**Product**
A six-rotor camera aircraft (hexacopter) with an on-board computer box, for surveillance of industrial sites.

**Who needs it and why**
- Our site-security crews patrol plants and yards. Video must be analysed on board, because the radio link drops behind steel structures.
- One crew of two drives from site to site and flies several batteries a day.

**Flight and load**
- Take-off mass at most 10 kg, all included.
- 1.5 kg of further payload on our instrument plates: four M3 screws, 60 × 40 mm.
- 21 minutes (0.35 h) in the air with camera and computer running, without the further payload.
- Controlled landing after one motor fails, fully laden.
- Survives a laden landing at 3 g on one end of the landing gear.

**Seeing and finding its way**
- Camera turns all round, looks straight down, and holds the horizon while the aircraft pitches 25° or banks 30°.
- Heading must not depend on a compass alone; our sites are full of steel.
- The pilot can tell nose from tail by lights.

**Transport and handling**
- Packed on a van shelf: 700 × 700 mm, 560 mm high, standing on its own gear.
- Packing and battery change without tools; battery change within two minutes.

**Environment**
- Dry weather only, air up to 35 °C.

**Given equipment**
- Computer: carrier board 120 × 100 mm, 25 W.
- Camera: 30 mm square module with Ethernet, 4 W.

**Volume, cost and maker**
- 60 a year.
- Aim: €6,000 each for parts and labour.
- Built by a small metal and plastics workshop. There is no budget for moulds or press tools, and it can't cut fibre composites in-house.

**Design reasoning**

**An aircraft that has to stand on a shelf**

I start with mass. My estimate for the aircraft is 7.25 kg, so with 1.5 kg of payload it takes off at 8.75 kg and each rotor carries 8.75 × 9.81 / 6 = 14.3 N. After a motor failure I assume that the opposite rotor idles too. Four rotors then carry 21.5 N each. I choose 18 inch propellers on 340 KV motors, which give 46 N at full throttle.

The shelf decides the layout. The motors stand on a circle of about 965 mm, so fixed arms can't meet 700 mm. The arms therefore fold down beside the legs, and that ties arm length to leg height. The fold pivot lies 387.5 mm above the ground and the arm reaches 363 mm beyond it, which leaves about 25 mm. A 21 inch propeller would hover on less power, but it needs arms 76 mm longer. With the same ground clearance the aircraft would stand 580 mm high, over the limit.

The battery slides in from behind between two decks 42 mm apart. Under the belly it would push the camera some 40 mm down, and every battery change would happen beside the gimbal. On top it would take the computer's place. The pack is 36 mm thick and has 4 mm of room to swell inside a bent aluminium tunnel.

**Decks without carbon**

Carbon sheet is the usual choice for decks. The workshop can't cut it, and bought-in cut plates work against the price aim. I use 2 mm aluminium, laser-cut: 7075 below, where the landing loads enter, and 6061 above. Before cut-outs a deck has 75,400 mm² of area, so it weighs 407 g in 6061 and 424 g in 7075, against about 234 g in carbon. I accept that, since 1.25 kg is left under the mass limit.

**Arms that fold but don't work loose**

Full thrust puts 46 N × 335 mm = 15.4 N·m on each fold joint. I don't want a latch in that path. Thrust turns the arm's root sleeve against a solid bridge in a milled bracket, about 22 mm above the pivot, so stop and pivot see some 0.7 kN. On the 4 mm shoulder screw in double shear that is 28 MPa. Bending governs: with the load spread over the 25 mm wide sleeve it reaches about 600 MPa, against some 1,080 at which 12.9 steel yields. The sprung latch only holds the arm up on the ground. Disc springs press the joint between fibre washers, so an unlatched arm doesn't fall freely.

The arm is a bought carbon tube, 25 × 23 mm, delivered cut and drilled. At the sleeve's mouth it sees 46 × 255 = 11.7 N·m, or 27 MPa on a section modulus of 435 mm³. A rivet and a spring pin set the motor upright. The phase wires run inside the tube and stay plugged in when the arm folds.

Rotor torque goes with thrust. It is 0.29 N·m in a laden hover, 0.43 N·m with four rotors working and 0.92 N·m at full throttle, against a motor rated at 0.6 and 0.92 at its peak. Each blade hinges on a shoulder screw between two plates. A 17 g blade with its mass about 95 mm out pulls 0.7 kN at 6,358 rpm, again 28 MPa in double shear, and about 150 MPa in bending. Shims are picked by hand for each blade's end play, which costs assembly time.

**Landing on one skid's end**

At 3 g the laden aircraft puts 8.75 × 9.81 × 3 = 258 N on the skid, 162 mm from the leg. That is 41.8 N·m at the printed nylon tee. Its solid neck has half widths of 16 and 10.5 mm, so the nominal stress is 41,800 / 2,110 = 20 MPa. The leaning leg adds twist, and I expect about 33 MPa locally against some 45 that the nylon bears. The skid tube is worked harder: 258 × 134 mm on 215 mm³ is 161 MPa. The leg tube sees about 148 MPa where it enters its mount. The leg also twists in its clamp with 14 N·m, which clamp and rivet must share. I regard that joint and the skid as the weak spots.

Retracting legs would clear the camera's view, but they need two drives and a hinge in this load path. Fixed legs are cheaper and lighter.

**A steady eye below, a warm box above**

The camera sits in a 75 mm ball on three direct-drive axes. If all 0.3 kg of the gimbal lay 40 mm from an axis, reaching 120°/s in 0.1 s would take 0.010 N·m; the motors give 0.03 continuously. Pan runs through a slip ring and has no end. Four hollow silicone balls carry the gimbal and sink 1.2 mm, which puts its natural frequency at 14 Hz, well below the rotors' 59 Hz. The payload plate hangs on two 10 mm rails, with the M3 pattern behind the camera's sweep.

The computer stands on rubber mounts on the top deck, under a heat sink and a 50 mm fan. Air enters through the lid and leaves through six slots in one side. At half the fan's free flow of 18 m³/h, computer and video radio warm the air by 31 W / 3 W/K, about 10 K.

One satellite antenna stands at the nose and one at the tail, 348 mm apart, and together they give the heading. Red lamps sit under the front arms and green ones under the rear arms.

**Sixty a year, no moulds**

Flat parts are laser-cut and brackets, clamps and mounts are milled from 6061. Panels, box cover, ball and tees are sintered from nylon powder, which needs neither mould nor supports and lets me build grips, ducts and pockets into a wall. Motors, speed controllers, autopilot, radios, tubes and antennas are bought.

**Wires, assembly and service**

Six motors draw up to 186 A, for seconds only. A heavy-copper board shares this out to six 40 A controllers. The controllers have no fuses of their own. The pack's protection board and its 250 A fuse guard against a dead short but not against an overloaded lead. That could start a fire, so each controller's plus lead has its own 40 A fuse, soldered to the power board. It bears the 31 A that a motor draws at full throttle. A blown fuse stops one motor, which the aircraft has to survive anyway. Cables cross the battery in a printed duct inside a window of the top deck. Pulling the keyed battery plug cuts everything.

Brackets, voltage regulators, legs, tunnel, gimbal and controllers go on the bottom deck first, then arms, power board, autopilot, latches and panels. The top deck follows with the computer on it, then cover, battery, hatch and propellers. The battery is plugged in last. In service two screws free the cover, and the fan's lead is unplugged as it lifts; the cover's cable openings run out at the lower edge.

**Check against the brief**

- Mass: met on the estimate, 8.75 kg laden. Weighing decides.
- Payload: met, 1.5 kg on four M3 threads at 60 × 40 mm. It moves the centre of mass 15 mm aft, which the rotors trim out.
- Flight time: to be tested. At 750 W, 0.35 h takes 262 of the pack's 355 Wh. With full payload I expect less time.
- Motor failure: open. The thrust is there, but full control isn't: with the opposite rotor idling, the two rotors next to the dead motor both turn one way and the two next to the idling one both turn the other way, so yaw and tilt toward the dead motor can't be set apart. Before release I must work out whether the autopilot can land the laden aircraft while its heading drifts, and then test it. If it can't, the rotor layout must change.
- 3 g landing: to be tested, with skid tube and leg clamp watched.
- Camera range: met looking ahead, missed to the side: in a 30° bank, a view toward the low side is at the tilt's limit, with a leg and an arm across it. Pan is endless, tilt runs from 90° down to 30° up and roll to ±35°. Each fixed leg hides about 10° of the level view, and beyond about 13° up motors and blades enter the picture, so at 25° of pitch the horizon ahead is seen between them. An instrument on the payload plate hides part of the view aft. My question to the buyer, to be answered before release: is it enough if the pilot turns the nose toward the subject when the side view is blocked, and keeps the pitch to 25°, since at 30° the front antenna's pedestal reaches the middle of the picture? If not, the legs must retract and the camera must hang lower and tilt further up, which adds mass and cost. The model has none of this.
- Heading: to be tested beside steel.
- Lights: met close by, with two red lamps in front and two green ones behind. How far off they can be told apart in sunlight is to be tested.
- Shelf: met, about 610 × 470 mm and 504 mm high, with the blades tied back along the arms. They swing freely, so each arm carries a hook-and-loop strap to hold them there. Round the tube and both blades it takes about 210 of its 250 mm; in flight it is wound round the tube alone.
- No tools: met, with thumb latches, free blade hinges and two thumb screws on the hatch. The two minutes are to be tested.
- Dry weather: met. The open vents rule out rain.
- 35 °C: to be tested on the processor, motors, speed controllers and battery.
- Given equipment: met; the 120 × 100 mm board lies on a 174 × 154 mm base, and the 30 mm camera in a ball 71 mm wide inside.
- Workshop limits: met, with no moulds and no composites cut in-house; the two circuit boards come from a board maker.
- Price: not costed; parts and labour must be added up against the €6,000 before release. Aluminium decks, sintered covers and fixed legs serve it.

design.py (build123d, millimetres) builds the pieces and their assembly, and ends with product, the parts list, where each made piece names the folder of its shop programs. Its other words: bodies: what moves as one, the first standing still; joins: how the copies of a body hold; joints: a tree, each at 0 in the pose drawn; stops: copies that meet at the end of a range; springs: their two ends; cables: drawn only; order: each copy with the way it comes from, and how far; show: about six seconds of the product at work; yearly: how many are made in a year; spec: the ratings, loads, sizes and flows of such a product; drives: what moves each axis; tools: tool points with their payload; balances: it walks, flies, swims or balances. Part 1 of 4:

FILE: design.py
"""Surveillance hexacopter with folding arms, a ball camera and an on-board computer box. The nose is at -y.

It flies in dry weather: body, box, ball and motors are cooled through open vents.
"""
import math

from build123d import *


# Holes
M2_CLEAR, M25_CLEAR, M3_CLEAR = 2.4, 2.9, 3.4
M3_CORE, PINCH_CLEAR = 2.5, 3.2  # tap drill, and the close hole of a clamping screw
TAP_DEEP, TAP_RUNOUT = 8, 2  # blind M3 threads, and the drilled hole beyond them
LEAD_IN = 0.5
SQUEEZE = 0.2  # rubber liners are this much larger than their holes
M25_SINK, CLINCH_HOLE = 5.6, 4.2  # ISO 10642 head; M3 clinch nut
RIVET_D, RIVET_HOLE = 3.2, 3.3
SHOULDER_D = 3.98  # shoulder screws 4 h8, with M3 threads

# Body: two twelve-sided decks, long sides between the arms
ARMS = [60 * k for k in range(6)]  # bearings from +x
SIDES = [30 + a for a in ARMS]
DECK_T, DECK_GAP = 2, 42
BELLY = 376  # underside of the bottom deck
FLOOR = BELLY + DECK_T
CEILING = FLOOR + DECK_GAP
DECK_TOP = CEILING + DECK_T
SIDE_R, SIDE_W = 150, 110  # distance and length of a long side
PANEL_T = 2.5
POST, POST_SPAN = 8, 92
POST_R = SIDE_R - PANEL_T - POST / 2
VENT_W, VENT_H, VENT_SPAN, VENT_PITCH = 13.5, 4.5, 22.5, 8.5
PUCK_R, PUCK_D, PUCK_H, PUCK_SCREWS = 178, 44, 39, 26  # satellite antennas, fore and aft
PEDESTAL_D, PEDESTAL_TOP, PEDESTAL_NOSE = 50, 41, 12  # heights over the floor
REAR_PUCK_R, TONGUE_W, PUCK_CHANNEL = 170, 48, 4  # the rear antenna stands on a tongue of the top deck, clear of the hatch
HATCH_T, HATCH_BLOCK_H = 8, 28  # the end walls where they press on the battery
PADDLE_T, PADDLE_Z = -28, 8  # video antenna's bulkhead: along its panel, over the floor
WHIP_AT, WHIP_L = (128, 33), 138
SMA_HOLE = 6.5

# Arm root: bracket, pivot and latch
PIVOT_R, PIVOT_Z = 150, 387.5
PIVOT_DROP = 10  # below the tube's axis
DIHEDRAL = 3.5
FOLD, FOLD_AT_LEG = 90, 79.3  # the two arms over the legs come to rest on the tees
BRACKET_IN, BRACKET_OUT, BRACKET_W = 125, 156, 40
FORK_W, STOP_R, BRIDGE_Z, PORTAL_R = 27, 143, 404, 4.5
BRACKET_HOLE_Y = 16.75
BRACKET_LOW_HOLES, BRACKET_TOP_HOLES = (129, 139), (129, 151)
CHEEK_WINDOW = (129, 145, 390.5, 403)
NOTCH_R = 142  # the bottom deck's edge that stops the folded arm
LATCH_W, LATCH_R, LATCH_Z, LATCH_LIFT = 6, 137, 413, 20
LATCH_SLOT, LATCH_FLOOR, LATCH_TAIL, THUMB_H = 6.4, 408.6, 122, 5
HOOK_R, HOOK_TIP, HOOK_ROOF, LATCH_PLAY = 10.95, 0.5, 4.1, 0.3  # from the latch's pin; the play is left at the notch's edge and under the toe
EYE, PIN_D, PIN_GRIP = 4, 3.96, BRACKET_W + 0.2  # reamed holes, and the latch's headed pin
CLIP_GROOVE, CLIP_D, CLIP_T = 3.2, 7, 0.6  # DIN 6799
PIVOT_BOLT_L, BUSH_D, BUSH_L, BUSH_SEAT = 40, 8, 8, 8.03
PIVOT_WASHER, FRICTION_WASHER = (9, 4.3, 0.8), (12, 4.3, 1)
DISC_D, DISC_BORE, DISC_T, DISC_CONE, DISCS = 8, 4.2, 0.4, 0.05, 3  # DIN 2093 A 8, nested and squeezed to 630 N: 1.1 N m of drag, which bears the arm's weight
SPRING_R, SPRING_D, SPRING_WIRE, SPRING_SEAT, SPRING_FREE, SPRING_POCKET = 129, 4, 0.5, 405.5, 11.4, 4.5
SPRING_COILS = 7  # 5.6 N as fitted, 4 N at the thumb
SPRING_TOP = LATCH_Z + 0.8  # in a notch of the latch's tail

# Arm: x along the tube from above the pivot
TUBE_D, TUBE_WALL, TUBE_FROM = 25, 1, 16
TUBE_SEAT = TUBE_D + 0.05
SLEEVE_D, SLEEVE_BACK, SLEEVE_END = 29, -8, 80
KNUCKLE_D, KNUCKLE_W, KNUCKLE_END, WIRE_BORE = 37, 25, 14, 12
SLEEVE_ROOM, SLEEVE_ROOM_FROM, WIRE_MOUTH = 21, 5, -5.4
CATCH_FROM, CATCH_TO, CATCH_Z = -1, 8, 16
COLLAR_D, COLLAR_FROM, LUG_W, LUG_DEEP = 30, 58, 12, 18.5
PINCH_X, PINCH_Z, PINCH_STEP, SEAT_R = (63.5, 74.5), -15.3, -12.3, 5
SLIT, SAW_D, SAW_IN = 1.2, 40, 3.5  # the slitting saw's width, diameter and depth into a bore
MOTOR_X = 335
BLADE_STRAP, BLADE_STRAP_X = (34, TUBE_D + 0.1, 16), 150  # wound round the tube in flight, and closed round tube and blades for transport
SLEEVE_RIVET_X, MOUNT_PIN, MOUNT_PIN_HOLE = 24, (3, 8), 3.1  # rivet and spring pin set the motor upright, and keep tube and mount on

# Motor mount: x outward from the motor's axis
MOUNT_W, MOUNT_D, MOUNT_UNDER, MOUNT_TOP = 38, 48, 15, 18
INNER_SADDLE, OUTER_SADDLE = (-26, -16), (13, 28)
TUBE_END, WIRE_ROOM, WIRE_ROOM_D = 21, 26.5, 22
CLAMP_GAP, CLAMP_X, CLAMP_Y = 0.8, (-21, 18), 15.6
WIRE_SLOT, WIRE_SLOT_DEEP, WIRE_SLOT_R = (20.5, 26.5, 12), 10, 2.5  # from, to, width
MOUNT_TAP, SHAFT_HOLE, SLEEVING_T = 9, 11, 0.5
LAMP_X, LAMP_L, LAMP_W, LAMP_H, LAMP_HOLE_X, LAMP_HOLE = -54, 42, 14, 11, 23.5, 4
MOTOR_D, MOTOR_H, MOTOR_BASE, MOTOR_SHAFT = 54, 28, 46, 4
MOTOR_PCD, PROP_HOLES = 25, 12  # standard faces: four M3 under the motor, two M3 on its bell
MOTOR_BEARINGS = (1, 16)  # 694ZZ, 4 x 11 x 4

# Propeller, 18 x 6.5 inch
PROP_D, BLADE_SPAN, BLADE_ROOT_T, BLADE_ROOT_D = 457, 36, 5.5, 15
HUB_L, HUB_W, HUB_T, HUB_CAP_T, HUB_BORE = 52, 18, 4, 2, MOTOR_SHAFT + 0.05
BLADE_BOLT_L, BLADE_EYE = 10, 4.05  # each blade swings on a shoulder screw
BLADE_WASHER, BLADE_PLAY = (14, 4.1, 0.3), 0.1  # two shims a blade, picked to leave this end play; both blades of a hub lie on the same size
BLADE_Z = HUB_T + BLADE_WASHER[2]
HUB_CAP_Z = BLADE_Z + BLADE_ROOT_T + BLADE_WASHER[2] + BLADE_PLAY
NUT_POCKET, NUT_SEAT, DRIVER_HOLE = 9, HUB_CAP_Z + HUB_CAP_T - BLADE_BOLT_L, 6.2
BLADE_SWING = (-119.5, 124.5)  # back until it meets the hub, forward until it meets the cap
BLADE_ROWS = [  # radius, leading edge ahead of the bolt, chord, angle, thickness
    (21, 6, 12, 0, 4.6), (28, 7, 15, 6, 4.5), (38, 9, 23, 17, 4.4), (52, 11, 32, 20, 4), (72, 13, 41, 19, 3.7), (95, 13, 43, 15, 3.3),
    (120, 12, 39, 12, 2.9), (150, 10, 31, 10, 2.4), (185, 7, 22, 8, 1.8), (212, 5, 15, 7, 1.4), (224, 3, 11, 7, 1.1), (PROP_D / 2, 0, 5, 7, 0.8)]
PROP_ANGLES = [52, 104, 175, 27, 128, 64]

# Legs: z up along the leg from the skid's axis
SKID_X, SKID_D, SKID_L, SKID_CAP_D, SKID_CAP_L = 229, 18, 334, 26, 34
SKID_Z = SKID_CAP_D / 2
SPLAY, LEG_D, LEG_FROM, LEG_L = 20, 22, 42, 333
LEG_PLATE, LEG_PLATE_W, LEG_PLATE_T = (77, 145), 44, 3  # from, to
LEG_TOP = (BELLY - LEG_PLATE_T - SKID_Z) / math.cos(math.radians(SPLAY))
LEG_X = SKID_X - LEG_TOP * math.sin(math.radians(SPLAY))
TEE_ROWS = [(3, 10.6, 23), (10, 10.3, 19), (18, 10.5, 16), (30, 13, 15.4), (44, 15.8, 15.8), (58, 15.6, 15.6), (74, 13.8, 13.8), (88, 12.8, 12.8)]  # height, half width across and along the skid
TEE_L, TEE_D, TEE_END_D, GLUE_PLAY = 56, 23.4, 21, 0.2
TEE_KEY, LEG_RIVET_Z = (3, 4), -24  # key and rivet set the skids parallel
LEG_BLOCK, LEG_BLOCK_DOWN, LEG_SOCKET_D, LEG_SOCKET_END, LEG_HOLES = 36, 16, 28, 48, 28
LEG_LUG_DEEP, LEG_STEP, LEG_STEP_L, LEG_SLIT_END, LEG_TAP = 17.5, 11, 18, 35, 7
LEG_PINCH = [(-14, -43), (-14, -35)]  # x and z of the two pinch screws

# Battery: it slides in between the decks from behind
BATTERY, BATTERY_VOLTS, MOTOR_AMPS = (80, 275, 36), 22.2, 31
STRAP_W, STRAP_T, STRAP_OUT, STRAP_Z = 14, 1, 22, (4, 32)  # the pack's webbing loop
BATTERY_LEAD_AT, LEAD_SLOT = (-33, 120), (12, 60, 5)
LEAD_SLOT_AT = (BATTERY_LEAD_AT[0], BATTERY_LEAD_AT[1] + 18)
TUNNEL_W, TUNNEL_H, TUNNEL_L, TUNNEL_T, TUNNEL_FOOT, TUNNEL_BEND = 84, 40.5, 190, 0.8, 54, 1  # the pack has room to swell by a tenth
TUNNEL_TOP = FLOOR + TUNNEL_H + TUNNEL_T
PAD_X, PAD_W, PAD_T, PAD_Z, PAD_REACH, PAD_LIP = 16, 15, 6, 3, 20, 7.5  # four foam pads grip the pack's ends and press them down; each is squeezed by a quarter
LINER_T, LINER_HEM, FLOOR_LINER = 0.2, 6, (83, 283)
BATTERY_Z = FLOOR + LINER_T
DECK_WINDOW = (144, 124, 12)  # in the top deck, under the box
LANES, LANE_PITCH, DUCT_L, DUCT_T, DUCT_H = 6, 12, 92, 1.2, 5  # the cables cross the tunnel's roof in a duct, inside that window

# Payload rails
RAIL_D, RAIL_L, RAIL_DROP, RAIL_OFFSET = 10, 180, 14, 9
HANGER_X, HANGER_Y, HANGER_T, HANGER_H, HANGER_BACK, HANGER_FRONT = 48.5, 82, 8, 21.5, 4, 16.5
HANGER_PROFILE = [(-HANGER_BACK, 0, 1), (HANGER_FRONT, 0, 1), (HANGER_FRONT, HANGER_H, 7), (-HANGER_BACK, HANGER_H, 1)]
RAIL_X, RAIL_Z, RAIL_SEAT = HANGER_X + RAIL_OFFSET, BELLY - RAIL_DROP, RAIL_D + 0.05
CARRIER_W, CARRIER_Y, CARRIER_T, CARRIER_CLAMP_Y, CARRIER_HOLE = 110, (-32, 74), 2, (-24, 66), 40
CARRIER_WINDOW_Y, CARRIER_WINDOW = 45, (64, 22, 6)
PAYLOAD_Y, PAYLOAD_HOLES, PAYLOAD_EDGE = 88, (60, 40), 8  # four M3 for a further payload, behind the camera's sweep
DAMPER_BALL_D, DAMPER_BALL_H, DAMPER_WALL, DAMPER_NECK, DAMPER_LIP = 13, 10, 0.8, 6.5, (9.5, 1.5)  # the gimbal sinks 1.2 on four of them, and is tuned to 14 Hz
GIMBAL_DAMPERS, GIMBAL_PLATE, PAN_HOLE = (52, 48), (66, 62, 2), 8
RING_D, RING_H, RING_FLANGE, RING_STUB, RING_STUB_L = 10, 9, (24, 1), 4.8, 5  # slip ring
CONTROLLER, CONTROLLER_Y = (40, 16, 9), 21
CARRIER_TOP = RAIL_Z - RAIL_DROP
GIMBAL_Z = CARRIER_TOP + DAMPER_BALL_H
GIMBAL_TOP = GIMBAL_Z + GIMBAL_PLATE[2]

# Gimbal: x along the line of sight from the ball's centre, y along the tilt axis
PAN_HEADING = 240
BALL_D, BALL_WALL, BALL_Z, BALL_AHEAD = 75, 2, 284, 13
ROLL_Y = -10  # the roll and pan axes lie toward the tilt motor, where they balance it
BALL_SPLIT, BALL_SIDE, BALL_FRONT, BALL_SCREWS, BALL_VENTS = -19.5, -33, 34, 27.5, 21.5
WINDOW_D, WINDOW_T = 26, 1.5
SERVO_D, SERVO_H, SERVO_BORE, SERVO_BACK_PCD, SERVO_FRONT_PCD = 30, 13, 5, 20, 16  # gimbal motors
YOKE_BACK, YOKE_SIDE, YOKE_T, YOKE_H, YOKE_R = -39.5, -35, 6, 18, 24
GROOVE, GROOVE_W, GROOVE_OPEN = 3.5, 4.2, 14  # cable grooves in yoke and pan arm
ROLL_STOP, TILT_STOPS = 37, (-92, 32)  # two degrees beyond what the controller uses
STOP_LUG_R, STOP_LUG_HALF, STOP_DEEP, STOP_PLAY = (15.8, 19), 8, 3, 0.7  # the yoke's lugs, in degrees to each side, and their notches
ROLL_FACE = YOKE_BACK - YOKE_T - SERVO_H
CUP_D, CUP_MOUTH, CUP_BACK = 35, -48, ROLL_FACE - 4
PAN_ARM_W, BEAM_LOW, BEAM_TOP, RISER_IN, RISER_OUT = 18, 45, 52, -41, -52
CAMERA_W, CAMERA_BACK, CAMERA_SCREWS = 30, -17, (-10, 2)
CAMERA_FAN, CAMERA_FAN_BORE, CAMERA_FAN_HUB = (25, 25, 6), 23, 12
BALL_SLOT_W, BALL_SLOT_PITCH, BALL_OUTLET_L = 2.6, 4.2, 20

# Electronics between the decks
ESC, MOTOR_PLUG = (50, 24, 9), (10, 11, 5)  # the plug passes through the arm
ESC_AT = [(99, -54, 90), (67, 45, 90), (-67, 45, 90), (-99, 54, -90), (-67, -45, -90), (67, -45, -90)]  # x, y, heading
STANDOFF_H, SHELF_X, SHELF_Y = 20, (82.5, 118), 38
SHELF_Z, SHELF_T, SHELF_EDGE = FLOOR + STANDOFF_H, 1.5, 5
AUTOPILOT, GEL_PAD = (40, 64, 15), (10, 10, 3)
AUTOPILOT_X = 97  # clear of the latch's tail
POWER_BOARD, POWER_BOARD_T = (-123, -55, -43, 43), 2.4
POWER_TOP = SHELF_Z + POWER_BOARD_T
SOCKET_AT, SOCKET, SOCKET_PINS, PLUG_H = (-106, 28), (14, 27, 27), 14, 20
SHROUD_T, SHROUD_DEEP, SHROUD_KEY, CONTACT_D, CONTACT_BACK = 1.2, 12, 3.5, 7, 2.5  # all contacts lie CONTACT_BACK behind their housing's face
SOCKET_HOLE, WIRE_HOLE, THIN_WIRE_HOLE = 6, 3, 1.6  # plated holes in the boards
ESC_PADS = [((-84, -27), (-95, -32)), ((-60, 28), (-73, 21)), ((-60, 9), (-74, 9)), ((-82, 24), (-92, 17)), ((-60, -9), (-74, -9)), ((-60, -28), (-73, -21))]  # plus and minus on the power board
FUSE, FUSE_STEP = (3, 10, 3), 8  # each controller's fuse lies beside its plus pad
FUSE_SPOTS = [(x, y + (FUSE_STEP if k < 3 else -FUSE_STEP)) for k, ((x, y), minus) in enumerate(ESC_PADS)]
COMPUTER_PADS, REGULATOR_PADS, SENSE_AT = ((-119, -21), (-119, -26)), ((-105, -25), (-100, -25)), (-67, 0)
REGULATOR_OUTLETS = ((4.5, -27), (7.4, -36), (-5.5, -36))  # autopilot, gimbal and lamps: sockets of 6, 5 and 8 ways
REGULATOR_AT, REGULATOR, REGULATOR_T, REGULATOR_HOLES, REGULATOR_LIFT = (-100, -52), (-14, 14, -41, 31), 1.6, [(-10, -27), (10, 27)], 6
RADIO_AT, RADIO = (99, 48), (24, 50, 10)
RECEIVER_AT, RECEIVER = (76, 62), (12, 20, 6)  # under the bottom deck, where no metal hides its antenna from the ground
DROP_HOLE_X = 66  # the gimbal's cables pass the bottom deck here
SWITCH_AT, SWITCH = (-105, -83), (22, 14, 11)
LOOP_HOLE, COAX_HOLE, PUCK_HOLE = (-132, -31), (66, 56), (96, 92)
GROMMET_HOLE, GROMMET_BORE, GROMMET_LIP = 12, 8, 2

# Computer box
BOX, BOX_WALL, BOX_CORNER, BOX_EDGE = (180, 160, 55), 2, 8, 4
BOX_Z = DECK_TOP + 1
LID = BOX_Z + BOX[2]
SLOT_W, SLOT_H, SLOT_PITCH, SLOT_Z, SLOTS = 11, 36, 25, 449, 6
LID_RECESS_AT, LID_RECESS = 56, (36, 102, 0.6)
BOX_MOUNTS, BASE, POCKET_PLAY = (150, 144), (174, 154, 2), 0.5
DAMPER_D, DAMPER_H, DAMPER_STUD = 8, 6, 6
BASE_Z = DECK_TOP + DAMPER_H
BASE_TOP = BASE_Z + BASE[2]
COMPUTER, COMPUTER_HOLES, COMPUTER_LIFT, SINK_LIFT = (120, 100, 1.6), (70, 55), 5, 8
COMPUTER_Z = BASE_TOP + COMPUTER_LIFT
SINK_Z = COMPUTER_Z + COMPUTER[2] + SINK_LIFT
SINK_L, SINK_BASE, FIN_T, FIN_PITCH, FIN_H, FINS = 80, 4, 1.5, 5.5, 11, 12
SINK_W = (FINS - 1) * FIN_PITCH + FIN_T
THERMAL_PAD, THERMAL_GAP = (30, 30, 1.5), 1.2
MODULE_SCREWS, DRIVE_SCREW = [(-31, -19), (31, -19)], (48, -12)
VIDEO_AT, VIDEO = (20, 64), (64, 20, 14)
GUARD_D, GUARD_T, BRIDGE, BRIDGE_POST = 72, 2.5, (68, 12, 2), 15
FAN_S, FAN_T, FAN_P, FAN_HOLE, FAN_BORE, FAN_HUB, FAN_BLADES, FAN_ARM = 50, 10, 40, 4.3, 47.2, 25, 7, 2
FAN_Z = LID - BOX_WALL - FAN_T
FAN_R = FAN_P / math.sqrt(2)
HOOD_X, HOOD_Y, HOOD_HIGH, HOOD_LOW, HOOD_SCREWS = (-130, -91), (-68, -40), 46, 16, [(-124, -54), (-96.5, -54)]
HOOD_HOLE = (-110, -54)
POWER_INLET = (-25, 452)  # y and z of the supply leads in the box's left wall

CUT = Mode.SUBTRACT
ON = (Align.CENTER, Align.CENTER, Align.MIN)
UNDER = (Align.CENTER, Align.CENTER, Align.MAX)
FLIP = Rot(180, 0, 0)


def sin(a):
    return math.sin(math.radians(a))


def cos(a):
    return math.cos(math.radians(a))


def turned(a, x, y=0):
    """The point x, y turned by a about the origin."""
    return x * cos(a) - y * sin(a), x * sin(a) + y * cos(a)


def corners(w, h):
    return [(x * w / 2, y * h / 2) for x in (-1, 1) for y in (-1, 1)]


def circle_of(pcd, count, start=0):
    return [turned(start + 360 * k / count, pcd / 2) for k in range(count)]


def block(x0, x1, y0, y1, z0, z1, mode=Mode.ADD):
    with Locations(((x0 + x1) / 2, (y0 + y1) / 2, (z0 + z1) / 2)):
        Box(abs(x1 - x0), abs(y1 - y0), abs(z1 - z0), mode=mode)


def rod(d, start, end, mode=Mode.ADD):
    way = Vector(end) - Vector(start)
    with Locations(Plane(start, z_dir=way)):
        Cylinder(d / 2, way.length, align=ON, mode=mode)


def upright(d, spots, z0, z1, mode=Mode.ADD):
    with Locations(*[(x, y, min(z0, z1)) for x, y in spots]):
        Cylinder(d / 2, abs(z1 - z0), align=ON, mode=mode)


def tapped(at, way, deep=TAP_DEEP):
    """A blind M3 hole."""
    rod(3, at, Vector(at) + Vector(way) * deep, CUT)
    rod(M3_CORE, at, Vector(at) + Vector(way) * (deep + TAP_RUNOUT), CUT)


def mouth(d, at, way, size=LEAD_IN):
    """The lead-in chamfer of a bore."""
    with Locations(Plane(at, z_dir=way)):
        Cone(d / 2 + size, d / 2, size, align=ON, mode=CUT)


def outline(points):
    """A sketch through corners (x, y) or (x, y, radius)."""
    with BuildSketch(mode=Mode.PRIVATE) as s:
        with BuildLine():
            Polyline(*[p[:2] for p in points], close=True)
        make_face()
        for p in points:
            if len(p) > 2:
                fillet(s.vertices().sort_by_distance((*p[:2], 0))[0], p[2])
    return s.sketch


def teardrop(d, deep):
    """A round collar that runs out into a clamping lug toward -y."""
    r = d / 2
    a = math.degrees(math.atan2(-deep, LUG_W / 2) + math.acos(r / math.hypot(LUG_W / 2, deep)))
    x, y = turned(a, r)
    with BuildSketch(mode=Mode.PRIVATE) as s:
        Circle(r)
        Polygon((-x, y), (-LUG_W / 2, -deep), (LUG_W / 2, -deep), (x, y), align=None)
    return s.sketch


def sector(inner, outer, start, end):
    """Part of a ring about the origin, between two angles."""
    with BuildSketch(mode=Mode.PRIVATE) as s:
        with BuildLine():
            for r in (inner, outer):
                CenterArc((0, 0), r, start, end - start)
            for a in (start, end):
                Line(turned(a, inner), turned(a, outer))
        make_face()
    return s.sketch


def plate(size, radius, holes=()):
    """A flat plate with round corners; holes: (diameter, places)."""
    with BuildPart() as p:
        with BuildSketch():
            RectangleRounded(size[0], size[1], radius)
            for d, spots in holes:
                with Locations(*spots):
                    Circle(d / 2, mode=CUT)
        extrude(amount=size[2])
    return p.part


def tube(d, bore, length, edge=0):
    with BuildPart() as p:
        Cylinder(d / 2, length, align=ON)
        if edge:
            chamfer(p.edges().filter_by(GeomType.CIRCLE), edge)
        if bore:
            Cylinder(bore / 2, length, align=ON, mode=CUT)
    return p.part


# ---------------------------------------------------------------- body
DECK_CORNERS = [turned(a, SIDE_R, t * SIDE_W / 2) for a in SIDES for t in (-1, 1)]
POST_SPOTS = [turned(a, POST_R, t * POST_SPAN / 2) for a in SIDES for t in (-1, 1)]
LOW_SPOTS, TOP_SPOTS = ([turned(a, r, t * BRACKET_HOLE_Y) for a in ARMS for r in radii for t in (-1, 1)] for radii in (BRACKET_LOW_HOLES, BRACKET_TOP_HOLES))
LEG_SPOTS = [(s * LEG_X + x, y) for s in (1, -1) for x, y in corners(LEG_HOLES, LEG_HOLES)]
LEG_PLATE_SPOTS = [(x, y) for x, y in LOW_SPOTS if abs(y) < LEG_PLATE_W / 2]
HANGER_SPOTS = corners(2 * HANGER_X, 2 * HANGER_Y)
SHELF_SPOTS = [(s * x, t * SHELF_Y) for s in (1, -1) for x in SHELF_X for t in (-1, 1)]
REAR_PUCK_SPOTS = [(x, REAR_PUCK_R + y) for x, y in circle_of(PUCK_SCREWS, 3, 90)]
PAD_TOP = DECK_GAP - 0.3
REGULATOR_INLET = [(x - REGULATOR_AT[0], y - REGULATOR_AT[1]) for x, y in REGULATOR_PADS]  # straight under the power board's pads
REGULATOR_SPOTS = [(REGULATOR_AT[0] + x, REGULATOR_AT[1] + y) for x, y in REGULATOR_HOLES]


def make_bottom_deck():
    with BuildPart() as p:
        with BuildSketch() as s:
            Polygon(*DECK_CORNERS, align=None)
            with PolarLocations(NOTCH_R + 15, 6):
                RectangleRounded(30, FORK_W, 0.5, mode=CUT)  # the arms fold down through these
            with GridLocations(0, 66, 1, 4):
                RectangleRounded(58, 52, 8, mode=CUT)  # windows under the battery
            with Locations(*[Rot(0, 0, a) * Pos(131, 14 * t, 0) for a, t in ((30, 1), (150, -1), (210, 1), (330, -1))]):
                RectangleRounded(12, 30, 5, mode=CUT)  # drains and cooling air
            with Locations(*POST_SPOTS, *LOW_SPOTS, *LEG_SPOTS, *HANGER_SPOTS, *SHELF_SPOTS, *REGULATOR_SPOTS):
                Circle(M3_CLEAR / 2, mode=CUT)
            with GridLocations(2 * DROP_HOLE_X, 0, 2, 1):
                Circle(GROMMET_HOLE / 2, mode=CUT)
            with Locations(WHIP_AT):
                Circle(SMA_HOLE / 2, mode=CUT)
        extrude(amount=DECK_T)
    return p.part


def make_top_deck():
    with BuildPart() as p:
        with BuildSketch():
            Polygon(*DECK_CORNERS, align=None)
            with PolarLocations(LATCH_TAIL - THUMB_H + 25, 6):
                RectangleRounded(50, LATCH_W + 1, 1, mode=CUT)  # the latches lie in these
            SlotCenterPoint((0, SIDE_R), (0, REAR_PUCK_R), TONGUE_W)
            RectangleRounded(*DECK_WINDOW, mode=CUT)
            with Locations(LEAD_SLOT_AT):
                RectangleRounded(*LEAD_SLOT, mode=CUT)  # the battery's leads slide in here
            with Locations(SOCKET_AT):
                RectangleRounded(SOCKET[0] + 2, SOCKET[1] + 2, 2, mode=CUT)
            with Locations(*POST_SPOTS, *TOP_SPOTS, *corners(*BOX_MOUNTS), *HOOD_SCREWS):
                Circle(M3_CLEAR / 2, mode=CUT)
            for d, spot in ((GROMMET_HOLE, HOOD_HOLE), (GROMMET_HOLE, LOOP_HOLE), (GROMMET_HOLE, PUCK_HOLE), (7, SWITCH_AT)):
                with Locations(spot):
                    Circle(d / 2, mode=CUT)
        extrude(amount=DECK_T)
        upright(M25_CLEAR, REAR_PUCK_SPOTS, 0, DECK_T, CUT)
        for x, y in REAR_PUCK_SPOTS:  # hatch and battery slide past under these heads
            mouth(M25_CLEAR, (x, y, 0), (0, 0, 1), (M25_SINK - M25_CLEAR) / 2)
    return p.part


def make_deck_post():
    with BuildPart() as p:
        Box(POST, POST, DECK_GAP, align=ON)
        tapped((0, 0, 0), (0, 0, 1))
        tapped((0, 0, DECK_GAP), (0, 0, -1))
        rod(3, (-POST, 0, DECK_GAP / 2), (POST, 0, DECK_GAP / 2), CUT)  # the side panel's screw
    return p.part


def panel(vent_columns=()):
    """A wall between two arms; its outside lies at x = 0."""
    with BuildPart() as p:
        block(-PANEL_T, 0, -SIDE_W / 2, SIDE_W / 2, 0.3, DECK_GAP - 0.3)
        for t in (-1, 1):
            rod(M3_CLEAR, (-PANEL_T, t * POST_SPAN / 2, DECK_GAP / 2), (0, t * POST_SPAN / 2, DECK_GAP / 2), CUT)
        for y in vent_columns:
            with BuildSketch(Plane.YZ):
                with Locations((y, DECK_GAP / 2 + 1)), GridLocations(0, VENT_PITCH, 1, 4):
                    RectangleRounded(VENT_W, VENT_H, 1)
            extrude(amount=-PANEL_T, mode=CUT)
    return p.part


def make_side_panel():
    return panel((-VENT_SPAN / 2, VENT_SPAN / 2))


def make_radio_panel():
    with BuildPart() as p:
        add(make_side_panel())
        rod(SMA_HOLE, (-PANEL_T, PADDLE_T, PADDLE_Z), (0, PADDLE_T, PADDLE_Z), CUT)
    return p.part


def end_wall():
    """A panel that reaches in between its posts and backs two of the battery's pads."""
    w = (POST_SPAN - POST) / 2 - 0.5
    with BuildPart() as p:
        add(panel())
        block(-HATCH_T, 0, -w, w, 0.3, HATCH_BLOCK_H)
        for y in (-PAD_X, PAD_X):
            block(-HATCH_T, 0, y - PAD_W / 2, y + PAD_W / 2, 0.3, PAD_TOP)
    return p.part


def make_battery_hatch():
    """The rear wall. Its grip is hollow and houses the battery's loop"""
    w, reach = PAD_X - PAD_W / 2, BATTERY[1] / 2 + STRAP_OUT + 1 - SIDE_R
    low, high = STRAP_Z[0] - 1, STRAP_Z[1] + 1.5
    with BuildPart() as p:
        block(-1, reach + 2, -w - 2, w + 2, low - 2, high + 2)
        fillet(p.faces().sort_by(Axis.X)[-1].edges(), 2)
        add(end_wall())
        block(-HATCH_T, reach, -w, w, low, high, CUT)
    return p.part


def make_antenna_panel():
    """The front wall carries a satellite antenna on a pedestal that is open below."""
    reach, r = PUCK_R - SIDE_R, PEDESTAL_D / 2
    screws = [(reach + x, y) for x, y in circle_of(PUCK_SCREWS, 3)]
    with BuildPart() as p:
        for inset, mode in ((0, Mode.ADD), (PANEL_T, CUT)):
            with BuildSketch(Plane.XY.offset(0.3)):
                with Locations((reach, 0)):
                    Circle(r - inset)
                Rectangle(reach, 2 * (r - inset), align=(Align.MIN, Align.CENTER))
            extrude(amount=PEDESTAL_TOP - 0.3 - inset, mode=mode)
        fillet(p.faces().sort_by(Axis.Z)[-1].edges().filter_by(lambda e: e.center().X > 1), 1)
        with BuildSketch(Plane.XZ):
            Polygon((0, 0), (reach + r + 1, 0), (reach + r + 1, PEDESTAL_NOSE), (reach, PEDESTAL_NOSE), (0, 0.3), align=None)
        extrude(amount=PEDESTAL_D, both=True, mode=CUT)
        add(end_wall())
        upright(M25_CLEAR, screws, PEDESTAL_TOP - PANEL_T, PEDESTAL_TOP, CUT)
        upright(12, [(reach, 0)], PEDESTAL_TOP - PANEL_T, PEDESTAL_TOP, CUT)
        rod(10, (-PANEL_T, 0, 34.5), (0, 0, 34.5), CUT)  # passes the plug of the antenna's lead
    return p.part


def make_battery_tunnel():
    a, b, h, t, r = TUNNEL_W / 2, TUNNEL_W / 2 + TUNNEL_T, TUNNEL_H, TUNNEL_T, TUNNEL_BEND
    half = [(a, h, r), (a, 0, r + t), (TUNNEL_FOOT, 0), (TUNNEL_FOOT, t), (b, t, r), (b, h + t, r + t)]
    with BuildPart() as p:
        with BuildSketch(Plane.XZ):
            add(outline(half + [(-x, *rest) for x, *rest in half[::-1]]))
        extrude(amount=TUNNEL_L / 2, both=True)
        upright(M3_CLEAR, HANGER_SPOTS, 0, t, CUT)
    return p.part


def make_tunnel_liner():
    """Film between the cells and the tunnel's walls and roof, folded back over the edge of its mouth."""
    def arch(grow):
        half = [(TUNNEL_W / 2 + grow, TUNNEL_H + grow, TUNNEL_BEND + grow), (TUNNEL_W / 2 + grow, 2 * TUNNEL_BEND)]
        return outline(half + [(-x, *rest) for x, *rest in half[::-1]])

    end = TUNNEL_L / 2
    with BuildPart() as p:
        for grow, y0, y1, mode in ((TUNNEL_T + LINER_T, end - LINER_HEM, end + LINER_T, Mode.ADD), (TUNNEL_T, -end, end, CUT), (0, -end, end, Mode.ADD), (-LINER_T, -end, end + LINER_T, CUT)):
            with BuildSketch(Plane.XZ.offset(-y0)):
                add(arch(grow))
            extrude(amount=y0 - y1, mode=mode)
    return p.part


def make_cable_duct():
    """Open lanes on the tunnel's roof, in which the cables are tied; its rounded ends keep them off the metal."""
    with BuildPart() as p:
        with BuildSketch(Plane.XZ):
            with Locations((0, DUCT_T / 2)):
                RectangleRounded(DUCT_L, DUCT_T, 0.5)
        extrude(amount=(LANES * LANE_PITCH + DUCT_T) / 2, both=True)
        with GridLocations(0, LANE_PITCH, 1, LANES + 1):
            Box(TUNNEL_W, DUCT_T, DUCT_H, align=ON)
    return p.part


def make_battery_pad():
    """x inward from the end wall, y up from the floor. Its lip wedges in between the pack and the top deck."""
    under = PAD_TOP - PAD_LIP
    with BuildPart() as p:
        with BuildSketch():
            add(outline([(0, PAD_Z), (PAD_T, PAD_Z), (PAD_T, under, 2), (PAD_REACH - 7, under), (PAD_REACH, under + 3.5), (PAD_REACH, PAD_TOP), (0, PAD_TOP)]))
        extrude(amount=PAD_W)
    return p.part


def make_autopilot_shelf():
    span = SHELF_X[1] - SHELF_X[0]
    return plate((span + 2 * SHELF_EDGE, 2 * (SHELF_Y + SHELF_EDGE), SHELF_T), 4, [(M3_CLEAR, corners(span, 2 * SHELF_Y)), (24, [(0, 0)])])


def make_power_board():
    x0, x1, y0, y1 = POWER_BOARD
    with BuildPart() as p:
        with BuildSketch():
            with Locations(((x0 + x1) / 2, (y0 + y1) / 2)):
                RectangleRounded(x1 - x0, y1 - y0, 3)
            with Locations(*SHELF_SPOTS[4:]):
                Circle(1.6, mode=CUT)
            with Locations(SOCKET_AT), GridLocations(0, SOCKET_PINS, 1, 2):
                Circle(SOCKET_HOLE / 2, mode=CUT)
            with Locations(*[pad for pair in ESC_PADS for pad in pair]):
                Circle(WIRE_HOLE / 2, mode=CUT)
            with Locations(*COMPUTER_PADS, *REGULATOR_PADS):
                Circle(THIN_WIRE_HOLE / 2, mode=CUT)
        extrude(amount=POWER_BOARD_T)
    return p.part


def make_regulator_board():
    x0, x1, y0, y1 = REGULATOR
    with BuildPart() as p:
        with BuildSketch():
            with Locations(((x0 + x1) / 2, (y0 + y1) / 2)):
                RectangleRounded(x1 - x0, y1 - y0, 2)
            for d, spots in ((3.2, REGULATOR_HOLES), (THIN_WIRE_HOLE, REGULATOR_INLET)):
                with Locations(*spots):
                    Circle(d / 2, mode=CUT)
        extrude(amount=REGULATOR_T)
    return p.part


# ---------------------------------------------------------------- arm root
# The pivot bolt presses disc springs, bush, washers and knuckle against the far cheek, so that an arm stays where it is put
ROOT_PINS = [(PIVOT_R, PIVOT_Z), (LATCH_R, LATCH_Z)]
BUSH_Y = KNUCKLE_W / 2 + PIVOT_WASHER[2]
PIVOT_HEAD_Y = BUSH_Y + BUSH_L + DISCS * DISC_T + DISC_CONE


def make_root_bracket():
    """A portal between the decks, drawn in its place on the +x arm. Thrust presses the sleeve against its bridge."""
    w = BRACKET_W / 2
    x0, x1, z0, z1 = CHEEK_WINDOW
    with BuildPart() as p:
        block(BRACKET_IN, BRACKET_OUT, -w, w, FLOOR, CEILING)
        block(STOP_R, BRACKET_OUT, -FORK_W / 2, FORK_W / 2, FLOOR, CEILING, CUT)
        with BuildSketch(Plane.YZ.offset(BRACKET_IN)):
            with Locations((0, FLOOR)):
                RectangleRounded(FORK_W, 2 * (BRIDGE_Z - FLOOR), PORTAL_R)
        extrude(amount=STOP_R - BRACKET_IN, mode=CUT)
        with BuildSketch(Plane.XZ):
            with Locations(((x0 + x1) / 2, (z0 + z1) / 2)):
                RectangleRounded(x1 - x0, z1 - z0, PORTAL_R)
        extrude(amount=w, both=True, mode=CUT)
        block(BRACKET_IN, STOP_R, -LATCH_SLOT / 2, LATCH_SLOT / 2, LATCH_FLOOR, CEILING, CUT)
        upright(SPRING_POCKET, [(SPRING_R, 0)], SPRING_SEAT, LATCH_FLOOR, CUT)
        for r, z in ROOT_PINS:
            rod(EYE, (r, -w, z), (r, w, z), CUT)
        rod(BUSH_SEAT, (PIVOT_R, 0, PIVOT_Z), (PIVOT_R, w, PIVOT_Z), CUT)
        for d, (r, z) in zip((BUSH_SEAT, EYE), ROOT_PINS):
            mouth(d, (r, w, z), (0, -1, 0), 0.3)
        for y in (-BRACKET_HOLE_Y, BRACKET_HOLE_Y):
            for r in BRACKET_LOW_HOLES:
                tapped((r, y, FLOOR), (0, 0, 1))
            for r in BRACKET_TOP_HOLES:
                tapped((r, y, CEILING), (0, 0, -1))
    return p.part


def make_latch():
    """A rocker about its pin: the spring under the tail keeps the hook down in the sleeve's notch. The hook's face is an arc about the pin, so the arm's weight can't lift it."""
    tail, seat, toe, top = LATCH_TAIL - LATCH_R, SPRING_TOP - LATCH_Z, LATCH_FLOOR - LATCH_Z + LATCH_PLAY, DECK_TOP - LATCH_Z
    boss, front, corner = 3.9, 4.3, 1.6
    with BuildSketch(mode=Mode.PRIVATE) as throat:
        Circle(HOOK_R)
        with Locations((front, HOOK_ROOF)):
            Rectangle(HOOK_R, HOOK_R, align=(Align.MIN, Align.MAX), mode=Mode.INTERSECT)
        fillet(throat.vertices().group_by(Axis.Y)[-1], corner)
    with BuildPart() as p:
        with BuildSketch(Plane.XZ):
            add(outline([(tail, 0, 1), (-11.6, 0), (-10.8, seat, corner), (-boss, seat, corner), (-boss, -1.7, 1), (-0.6, toe, 3), (front, toe), (front, HOOK_TIP), (12, HOOK_TIP),
                         (17, 6, 1), (15.5, top, 1.5), (-3, top, 4), (-7, top + THUMB_H, 2), (tail, top + THUMB_H, 1.5)]))
            add(throat.sketch, mode=CUT)
            Circle(EYE / 2, mode=CUT)
        extrude(amount=LATCH_W / 2, both=True)
    return p.part


def stop_face(z):
    """Where the sleeve's back, which stands upright against the bridge, lies at height z over the tube's axis."""
    return (STOP_R - PIVOT_R + (z + PIVOT_DROP) * sin(DIHEDRAL)) / cos(DIHEDRAL)


def make_root_sleeve():
    r = KNUCKLE_D / 2
    with BuildPart() as p:
        rod(KNUCKLE_D, (SLEEVE_BACK, 0, 0), (KNUCKLE_END, 0, 0))
        block(SLEEVE_BACK, KNUCKLE_END, -KNUCKLE_W / 2, KNUCKLE_W / 2, -r, r, Mode.INTERSECT)
        rod(SLEEVE_D, (KNUCKLE_END, 0, 0), (COLLAR_FROM, 0, 0))
        with BuildSketch(Plane.YZ.offset(COLLAR_FROM)):
            add(teardrop(COLLAR_D, LUG_DEEP))
        extrude(amount=SLEEVE_END - COLLAR_FROM)
        with BuildSketch(Plane.XZ):
            Polygon((SLEEVE_BACK - 1, -r), (stop_face(-r), -r), (stop_face(r), r), (SLEEVE_BACK - 1, r), align=None)
        extrude(amount=r, both=True, mode=CUT)
        block(CATCH_FROM, CATCH_TO, -r, r, CATCH_Z, r, CUT)  # the latch's notch
        rod(TUBE_SEAT, (TUBE_FROM, 0, 0), (SLEEVE_END, 0, 0), CUT)
        mouth(TUBE_SEAT, (SLEEVE_END, 0, 0), (-1, 0, 0))
        rod(SLEEVE_ROOM, (SLEEVE_ROOM_FROM, 0, 0), (TUBE_FROM, 0, 0), CUT)
        rod(WIRE_BORE, (SLEEVE_BACK, 0, 0), (TUBE_FROM, 0, 0), CUT)
        mouth(WIRE_BORE, (SLEEVE_BACK, 0, 0), (1, 0, 0), WIRE_MOUTH - SLEEVE_BACK)  # the wires bend over this edge when the arm folds
        rod(EYE, (0, -r, -PIVOT_DROP), (0, r, -PIVOT_DROP), CUT)
        with BuildSketch(Plane.XZ.offset(-LUG_W / 2)):  # seat of the pinch screws
            SlotCenterPoint((SLEEVE_END, PINCH_STEP - SEAT_R), (COLLAR_FROM, PINCH_STEP - SEAT_R), 2 * SEAT_R)
        extrude(amount=-r, mode=CUT)
        saw_z = -TUBE_D / 2 + SAW_IN - SAW_D / 2
        with BuildSketch(Plane.XZ):
            SlotCenterPoint((SLEEVE_END, saw_z), (COLLAR_FROM, saw_z), SAW_D)
        extrude(amount=SLIT / 2, both=True, mode=CUT)
        for x in PINCH_X:
            rod(PINCH_CLEAR, (x, 0, PINCH_Z), (x, r, PINCH_Z), CUT)
            rod(3, (x, 0, PINCH_Z), (x, -r, PINCH_Z), CUT)
        rod(RIVET_HOLE, (SLEEVE_RIVET_X, 0, 0), (SLEEVE_RIVET_X, r, 0), CUT)
    return p.part


def make_arm_tube():
    """Both holes are drilled in one jig."""
    with BuildPart() as p:
        rod(TUBE_D, (TUBE_FROM, 0, 0), (MOTOR_X + TUBE_END, 0, 0))
        rod(TUBE_D - 2 * TUBE_WALL, (TUBE_FROM, 0, 0), (MOTOR_X + TUBE_END, 0, 0), CUT)
        rod(RIVET_HOLE, (SLEEVE_RIVET_X, 0, 0), (SLEEVE_RIVET_X, TUBE_D, 0), CUT)
        upright(MOUNT_PIN_HOLE, [(MOTOR_X + CLAMP_X[0], 0)], 0, TUBE_D, CUT)
    return p.part


# ---------------------------------------------------------------- motor mount and propeller
def tube_seat():
    """Cuts the tube's seat, its shoulder and the room behind it where the wires turn."""
    rod(TUBE_SEAT, (INNER_SADDLE[0], 0, 0), (TUBE_END, 0, 0), CUT)
    rod(WIRE_ROOM_D, (TUBE_END, 0, 0), (WIRE_ROOM, 0, 0), CUT)


def make_motor_mount():
    w = MOUNT_W / 2
    with BuildPart() as p:
        with BuildSketch(Plane.XY.offset(MOUNT_UNDER)) as s:
            Circle(MOUNT_D / 2)
            with Locations(((INNER_SADDLE[0] + OUTER_SADDLE[1]) / 2, 0)):
                Rectangle(OUTER_SADDLE[1] - INNER_SADDLE[0], MOUNT_W)
            fillet(s.vertices().filter_by(lambda v: abs(v.X) < MOUNT_D / 2 - 4 and abs(abs(v.Y) - w) < 0.01), 6)
        extrude(amount=MOUNT_TOP - MOUNT_UNDER)
        for x0, x1 in (INNER_SADDLE, OUTER_SADDLE):
            block(x0, x1, -w, w, CLAMP_GAP / 2, MOUNT_UNDER)
        tube_seat()
        upright(M3_CLEAR, circle_of(MOTOR_PCD, 4, 45), MOUNT_UNDER, MOUNT_TOP, CUT)
        upright(SHAFT_HOLE, [(0, 0)], MOUNT_UNDER, MOUNT_TOP, CUT)  # clears the shaft's end
        upright(MOUNT_PIN[0], [(CLAMP_X[0], 0)], 0, MOUNT_TOP, CUT)
        with BuildSketch(Plane.XY.offset(MOUNT_TOP)):
            with Locations(((WIRE_SLOT[0] + WIRE_SLOT[1]) / 2, 0)):
                RectangleRounded(WIRE_SLOT[1] - WIRE_SLOT[0], WIRE_SLOT[2], WIRE_SLOT_R)
        extrude(amount=-WIRE_SLOT_DEEP, mode=CUT)
        for x in CLAMP_X:
            for y in (-CLAMP_Y, CLAMP_Y):
                tapped((x, y, CLAMP_GAP / 2), (0, 0, 1), MOUNT_TAP)
    return p.part


def clamp_cap(saddle, screw_x):
    with BuildPart() as p:
        block(*saddle, -MOUNT_W / 2, MOUNT_W / 2, -MOUNT_UNDER, -CLAMP_GAP / 2)
        tube_seat()
        upright(PINCH_CLEAR, [(screw_x, -CLAMP_Y), (screw_x, CLAMP_Y)], -MOUNT_UNDER, 0, CUT)
    return p.part


def make_inner_cap():
    return clamp_cap(INNER_SADDLE, CLAMP_X[0])


def make_end_cap():
    with BuildPart() as p:
        add(clamp_cap(OUTER_SADDLE, CLAMP_X[1]))
        upright(LAMP_HOLE, [(LAMP_HOLE_X, 0)], -MOUNT_UNDER, 0, CUT)  # drain, and way out for a lamp's lead
    return p.part


BLADE_BOLTS = [(-BLADE_SPAN / 2, 0), (BLADE_SPAN / 2, 0)]
HUB_SCREWS = [(-PROP_HOLES / 2, 0), (PROP_HOLES / 2, 0)]


def hub_plate(thick, holes):
    with BuildPart() as p:
        with BuildSketch():
            SlotOverall(HUB_L, HUB_W)
        extrude(amount=thick)
        for d, spots in holes:
            upright(d, spots, 0, thick, CUT)
    return p.part


def make_hub():
    """The motor's shaft centres it. The blades' shoulder screws stand in reamed holes of hub and cap, in double shear.
    The nuts' seats are measured from the blades' face."""
    with BuildPart() as p:
        add(hub_plate(HUB_T, [(HUB_BORE, [(0, 0)]), (PINCH_CLEAR, HUB_SCREWS), (EYE, BLADE_BOLTS)]))
        upright(NUT_POCKET, BLADE_BOLTS, 0, NUT_SEAT, CUT)
    return p.part


def make_hub_cap():
    return hub_plate(HUB_CAP_T, [(EYE, BLADE_BOLTS), (DRIVER_HOLE, HUB_SCREWS)])  # the propeller comes off whole, by the hub's screws


def make_blade_ccw():
    """Around the rotor's axis, on its lower washer; the leading edge is at +y."""
    with BuildPart() as p:
        for r, lead, chord, angle, thick in BLADE_ROWS:
            with BuildSketch(Plane((r, 0, BLADE_ROOT_T / 2), (0, cos(angle), sin(angle)), (1, 0, 0))):
                camber = min(0.03 * chord, 0.06 * angle)
                with BuildLine():
                    nose, tail = (lead, 0), (lead - chord, 0)
                    for side in (1, -1):
                        Spline(nose, *[(lead - u * chord, camber * 4 * u * (1 - u) + side * v * thick / 2) for u, v in ((0.08, 0.65), (0.3, 1), (0.7, 0.65))], tail)
                make_face()
        loft()
        upright(BLADE_ROOT_D, BLADE_BOLTS[1:], 0, BLADE_ROOT_T)
        upright(BLADE_EYE, BLADE_BOLTS[1:], 0, BLADE_ROOT_T, CUT)
    return p.part


def make_blade_cw():
    with BuildPart() as p:
        add(mirror(make_blade_ccw(), Plane.XZ, mode=Mode.PRIVATE))
    return p.part


def make_motor_base():
    with BuildPart() as p:
        Cylinder(MOTOR_BASE / 2, 4, align=ON)
        upright(7, circle_of(34, 3, 90), 0, 4, CUT)  # air holes
        block(WIRE_SLOT[0], WIRE_SLOT[1], -5, 5, 0, 4)  # the leads' outlet
        upright(15, [(0, 0)], 0, 20)  # bearing tube
        upright(9, [(0, 0)], 0, 20, CUT)
        upright(11, [(0, 0)], 0, MOTOR_BEARINGS[0] + 4, CUT)
        upright(11, [(0, 0)], MOTOR_BEARINGS[1], 20, CUT)
        upright(3, circle_of(MOTOR_PCD, 4, 45), 0, 4, CUT)
    return p.part


def make_motor_windings():
    with BuildPart() as p:
        upright(46, [(0, 0)], 7.5, 18.5)  # laminations
        upright(43, [(0, 0)], 5.5, 20.5)  # coil ends
        with PolarLocations(20, 24):
            Box(12, 1, MOTOR_H, align=ON, mode=CUT)  # 24 slots
        upright(15, [(0, 0)], 0, MOTOR_H, CUT)
    return p.part


def make_motor_bell():
    r = MOTOR_D / 2
    with BuildPart() as p:
        with BuildSketch(Plane.XZ):
            Polygon((0, 0.4), (MOTOR_SHAFT / 2, 0.4), (MOTOR_SHAFT / 2, 21), (9, 21), (11, 24), (r - 2, 21.5), (r - 2, 4.5), (r - 0.5, 4.5), (r, 5), (r, 22), (r - 2, 23.5),
                    (10, 26.5), (9, MOTOR_H), (MOTOR_SHAFT / 2, MOTOR_H), (MOTOR_SHAFT / 2, MOTOR_H + 4.6), (1.6, MOTOR_H + 5), (0, MOTOR_H + 5), align=None)
        revolve(axis=Axis.Z)
        with BuildSketch(Plane.XY.offset(20)):
            with PolarLocations(0, 6, 30):
                add(outline([(12, -3, 1.5), (22, -8.5, 2), (22, 8.5, 2), (12, 3, 1.5)]))  # air windows between six spokes
        extrude(amount=8, mode=CUT)
        with Locations((0, 0, 7.5)), PolarLocations(r - 2.6, 22):
            Box(2, 5.4, 11, align=ON)  # 22 magnets
        upright(3, HUB_SCREWS, MOTOR_H - 6, MOTOR_H, CUT)
    return p.part


def make_lamp():
    """A navigation lamp with a saddle for the tube."""
    with BuildPart() as p:
        block(-LAMP_L / 2, LAMP_L / 2, -LAMP_W / 2, LAMP_W / 2, -TUBE_D / 2 - LAMP_H, -TUBE_D / 2 + 3)
        fillet(p.edges().group_by(Axis.Z)[0].filter_by(Axis.Y), 8)
        fillet(p.edges().filter_by(Axis.X).group_by(Axis.Z)[0], 3)
        rod(TUBE_D + 0.1, (-LAMP_L, 0, 0), (LAMP_L, 0, 0), CUT)
    return p.part


# ---------------------------------------------------------------- legs
LEG_DOWN = Vector(-sin(SPLAY), 0, -cos(SPLAY))  # the plumb line in a leg's coordinates
LEG_MOUNT_HOLES = [(x * cos(SPLAY), y, -x * sin(SPLAY)) for x, y in corners(LEG_HOLES, LEG_HOLES)]
LEG_SEAT, LEG_SEAT_END = LEG_D + 0.05, LEG_FROM + LEG_L - LEG_TOP

def make_leg_plate():
    """It doubles the bottom deck above the +x leg, and leads the landing load into the arm's bracket."""
    x0, x1 = LEG_PLATE
    with BuildPart() as p:
        with BuildSketch():
            with Locations(((x0 + x1) / 2, 0)):
                RectangleRounded(x1 - x0, LEG_PLATE_W, 3)
            with Locations((NOTCH_R + 15, 0)):
                RectangleRounded(30, FORK_W, 1, mode=CUT)
            with Locations(*[(x, y) for x, y in LEG_SPOTS + LEG_PLATE_SPOTS if x > 0]):
                Circle(M3_CLEAR / 2, mode=CUT)
        extrude(amount=LEG_PLATE_T)
    return p.part


def make_leg_mount():
    """z along the leg, from where its axis meets the leg plate."""
    with BuildPart() as p:
        with BuildSketch(Plane.XY.offset(-LEG_BLOCK_DOWN)):
            RectangleRounded(LEG_BLOCK + 2, LEG_BLOCK, 4)
        extrude(amount=2 * LEG_BLOCK_DOWN)
        split(bisect_by=Plane((0, 0, 0), z_dir=LEG_DOWN), keep=Keep.TOP)
        with BuildSketch(Plane((0, 0, -LEG_SOCKET_END), (0, -1, 0), (0, 0, 1))):
            add(teardrop(LEG_SOCKET_D, LEG_LUG_DEEP))
        extrude(amount=LEG_SOCKET_END - LEG_BLOCK_DOWN)
        upright(LEG_SEAT, [(0, 0)], -LEG_SOCKET_END, LEG_SEAT_END, CUT)
        mouth(LEG_SEAT, (0, 0, -LEG_SOCKET_END), (0, 0, 1))
        block(-LEG_LUG_DEEP, -LEG_STEP, LUG_W / 2, LEG_BLOCK, -LEG_SOCKET_END, LEG_STEP_L - LEG_SOCKET_END, CUT)  # seat of the pinch screws
        saw_x = -LEG_D / 2 + SAW_IN - SAW_D / 2
        with BuildSketch(Plane.XZ):
            SlotCenterPoint((saw_x, -LEG_SOCKET_END - 10), (saw_x, -LEG_SLIT_END), SAW_D)
        extrude(amount=SLIT / 2, both=True, mode=CUT)
        for x, z in LEG_PINCH:
            rod(PINCH_CLEAR, (x, 0, z), (x, LEG_BLOCK, z), CUT)
            rod(3, (x, 0, z), (x, -LEG_BLOCK, z), CUT)
        rod(RIVET_HOLE, (0, 0, LEG_RIVET_Z), (0, LEG_BLOCK, LEG_RIVET_Z), CUT)
        for at in LEG_MOUNT_HOLES:
            tapped(at, LEG_DOWN, LEG_TAP)
    return p.part


def make_leg_tube():
    with BuildPart() as p:
        upright(LEG_D, [(0, 0)], LEG_FROM, LEG_FROM + LEG_L)
        upright(LEG_D - 2 * TUBE_WALL, [(0, 0)], LEG_FROM, LEG_FROM + LEG_L, CUT)
        rod(RIVET_HOLE, (0, 0, LEG_TOP + LEG_RIVET_Z), (0, LEG_D, LEG_TOP + LEG_RIVET_Z), CUT)
        block(0, LEG_D, -(TEE_KEY[0] + GLUE_PLAY) / 2, (TEE_KEY[0] + GLUE_PLAY) / 2, LEG_FROM, LEG_FROM + TEE_KEY[1] + 0.5, CUT)
    return p.part


def make_tee():
    """Leg and skid are bonded into it with epoxy. Its solid neck flares along the skid, to bear a landing on one skid's end."""
    top = TEE_ROWS[-1][0]
    with BuildPart() as p:
        for z, across, along in TEE_ROWS:
            with BuildSketch(Plane.XY.offset(z)):
                Ellipse(along, across, rotation=90)
        loft()
        with BuildSketch(Plane.XY):
            Polygon((0, -TEE_L / 2), (TEE_END_D / 2, -TEE_L / 2), (TEE_D / 2, -TEE_L / 3), (TEE_D / 2, TEE_L / 3), (TEE_END_D / 2, TEE_L / 2), (0, TEE_L / 2), align=None)
        revolve(axis=Axis.Y)
        upright(LEG_D + GLUE_PLAY, [(0, 0)], LEG_FROM, top, CUT)
        mouth(LEG_D + GLUE_PLAY, (0, 0, top), (0, 0, -1))
        block(LEG_D / 2 - 3, LEG_D / 2 + 1, -TEE_KEY[0] / 2, TEE_KEY[0] / 2, LEG_FROM - 1, LEG_FROM + TEE_KEY[1])
        rod(SKID_D + GLUE_PLAY, (0, -TEE_L, 0), (0, TEE_L, 0), CUT)
    return p.part


def make_skid_cap():
    """A rubber ball end; the tube's end lies at z = 0."""
    r = SKID_CAP_D / 2
    centre, bore = 8 - r, SKID_D / 2 - 0.25  # stretched onto the tube
    with BuildPart() as p:
        with BuildSketch(Plane.XZ):
            with BuildLine():
                CenterArc((0, centre), r, -25, 115)
                Polyline((0, centre + r), (0, 0), (bore, 0), (bore, 8 - SKID_CAP_L), (SKID_D / 2 + 1, 8 - SKID_CAP_L), (r * cos(25), centre - r * sin(25)))
            make_face()
        revolve(axis=Axis.Z)
    return p.part


# ---------------------------------------------------------------- rails and gimbal
def make_rail_clamp():
    """Its one screw holds it to a plate at z = 0 and draws it shut on the rail."""
    with BuildPart() as p:
        with BuildSketch(Plane.XZ):
            add(outline(HANGER_PROFILE))
            with Locations((RAIL_OFFSET, RAIL_DROP)):
                Circle(RAIL_SEAT / 2, mode=CUT)
        extrude(amount=HANGER_T / 2, both=True)
        block(-HANGER_BACK, RAIL_OFFSET, -HANGER_T, HANGER_T, RAIL_DROP - SLIT / 2, RAIL_DROP + SLIT / 2, CUT)
        upright(PINCH_CLEAR, [(0, 0)], 0, RAIL_DROP, CUT)
        upright(3, [(0, 0)], RAIL_DROP, HANGER_H, CUT)
    return p.part


CARRIER_SPOTS = [(s * HANGER_X, y) for s in (-1, 1) for y in CARRIER_CLAMP_Y]
PAYLOAD_SPOTS = [(x, PAYLOAD_Y + y) for x, y in corners(*PAYLOAD_HOLES)]
SERVO_BACK, SERVO_FRONT = circle_of(SERVO_BACK_PCD, 3), circle_of(SERVO_FRONT_PCD, 3)
ROLL_MOTOR = Location(Plane((ROLL_FACE, ROLL_Y, 0), (0, 0, -1), (1, 0, 0)))
TILT_MOTOR = Location(Plane((0, YOKE_SIDE, 0), (0, 0, -1), (0, 1, 0)))
PAN_MOTOR = Pos(-BALL_AHEAD, ROLL_Y, GIMBAL_Z - BALL_Z) * FLIP
PAN_ARM = Pos(0, ROLL_Y, 0)  # its middle plane holds both axes
BALL_SPOTS = [turned(a, BALL_SCREWS) for a in (90, 180, 270)]  # x and z
SEAT_T = 2  # under the heads of the gimbal's screws


def make_payload_carrier():
    (front, back), tail = CARRIER_Y, PAYLOAD_Y + PAYLOAD_HOLES[1] / 2 + PAYLOAD_EDGE
    half = [(CARRIER_W / 2, front, 5), (CARRIER_W / 2, back, 5), (PAYLOAD_HOLES[0] / 2 + PAYLOAD_EDGE, tail, 5)]
    with BuildPart() as p:
        with BuildSketch():
            add(outline(half + [(-x, *rest) for x, *rest in half[::-1]]))
            with Locations((0, CARRIER_WINDOW_Y)):
                RectangleRounded(*CARRIER_WINDOW, mode=CUT)
            for d, spots in ((M3_CLEAR, CARRIER_SPOTS), (DAMPER_NECK, corners(*GIMBAL_DAMPERS)), (CLINCH_HOLE, PAYLOAD_SPOTS), (CARRIER_HOLE, [(0, 0)])):
                with Locations(*spots):
                    Circle(d / 2, mode=CUT)
        extrude(amount=CARRIER_T)
    return p.part


def make_gimbal_plate():
    return plate(GIMBAL_PLATE, 5, [(DAMPER_NECK, corners(*GIMBAL_DAMPERS)), (M2_CLEAR, SERVO_BACK), (PAN_HOLE, [(0, 0)]), (5, [(-13, 0)])])


def motor_screws(motor, spots, face, way, reach):
    """Counterbored M2 holes that end on one face of a gimbal motor."""
    for x, y in spots:
        at = lambda z: (motor * Pos(x, y, face + way * z)).position
        rod(M2_CLEAR, at(0), at(SEAT_T), CUT)
        rod(4.4, at(SEAT_T), at(reach), CUT)
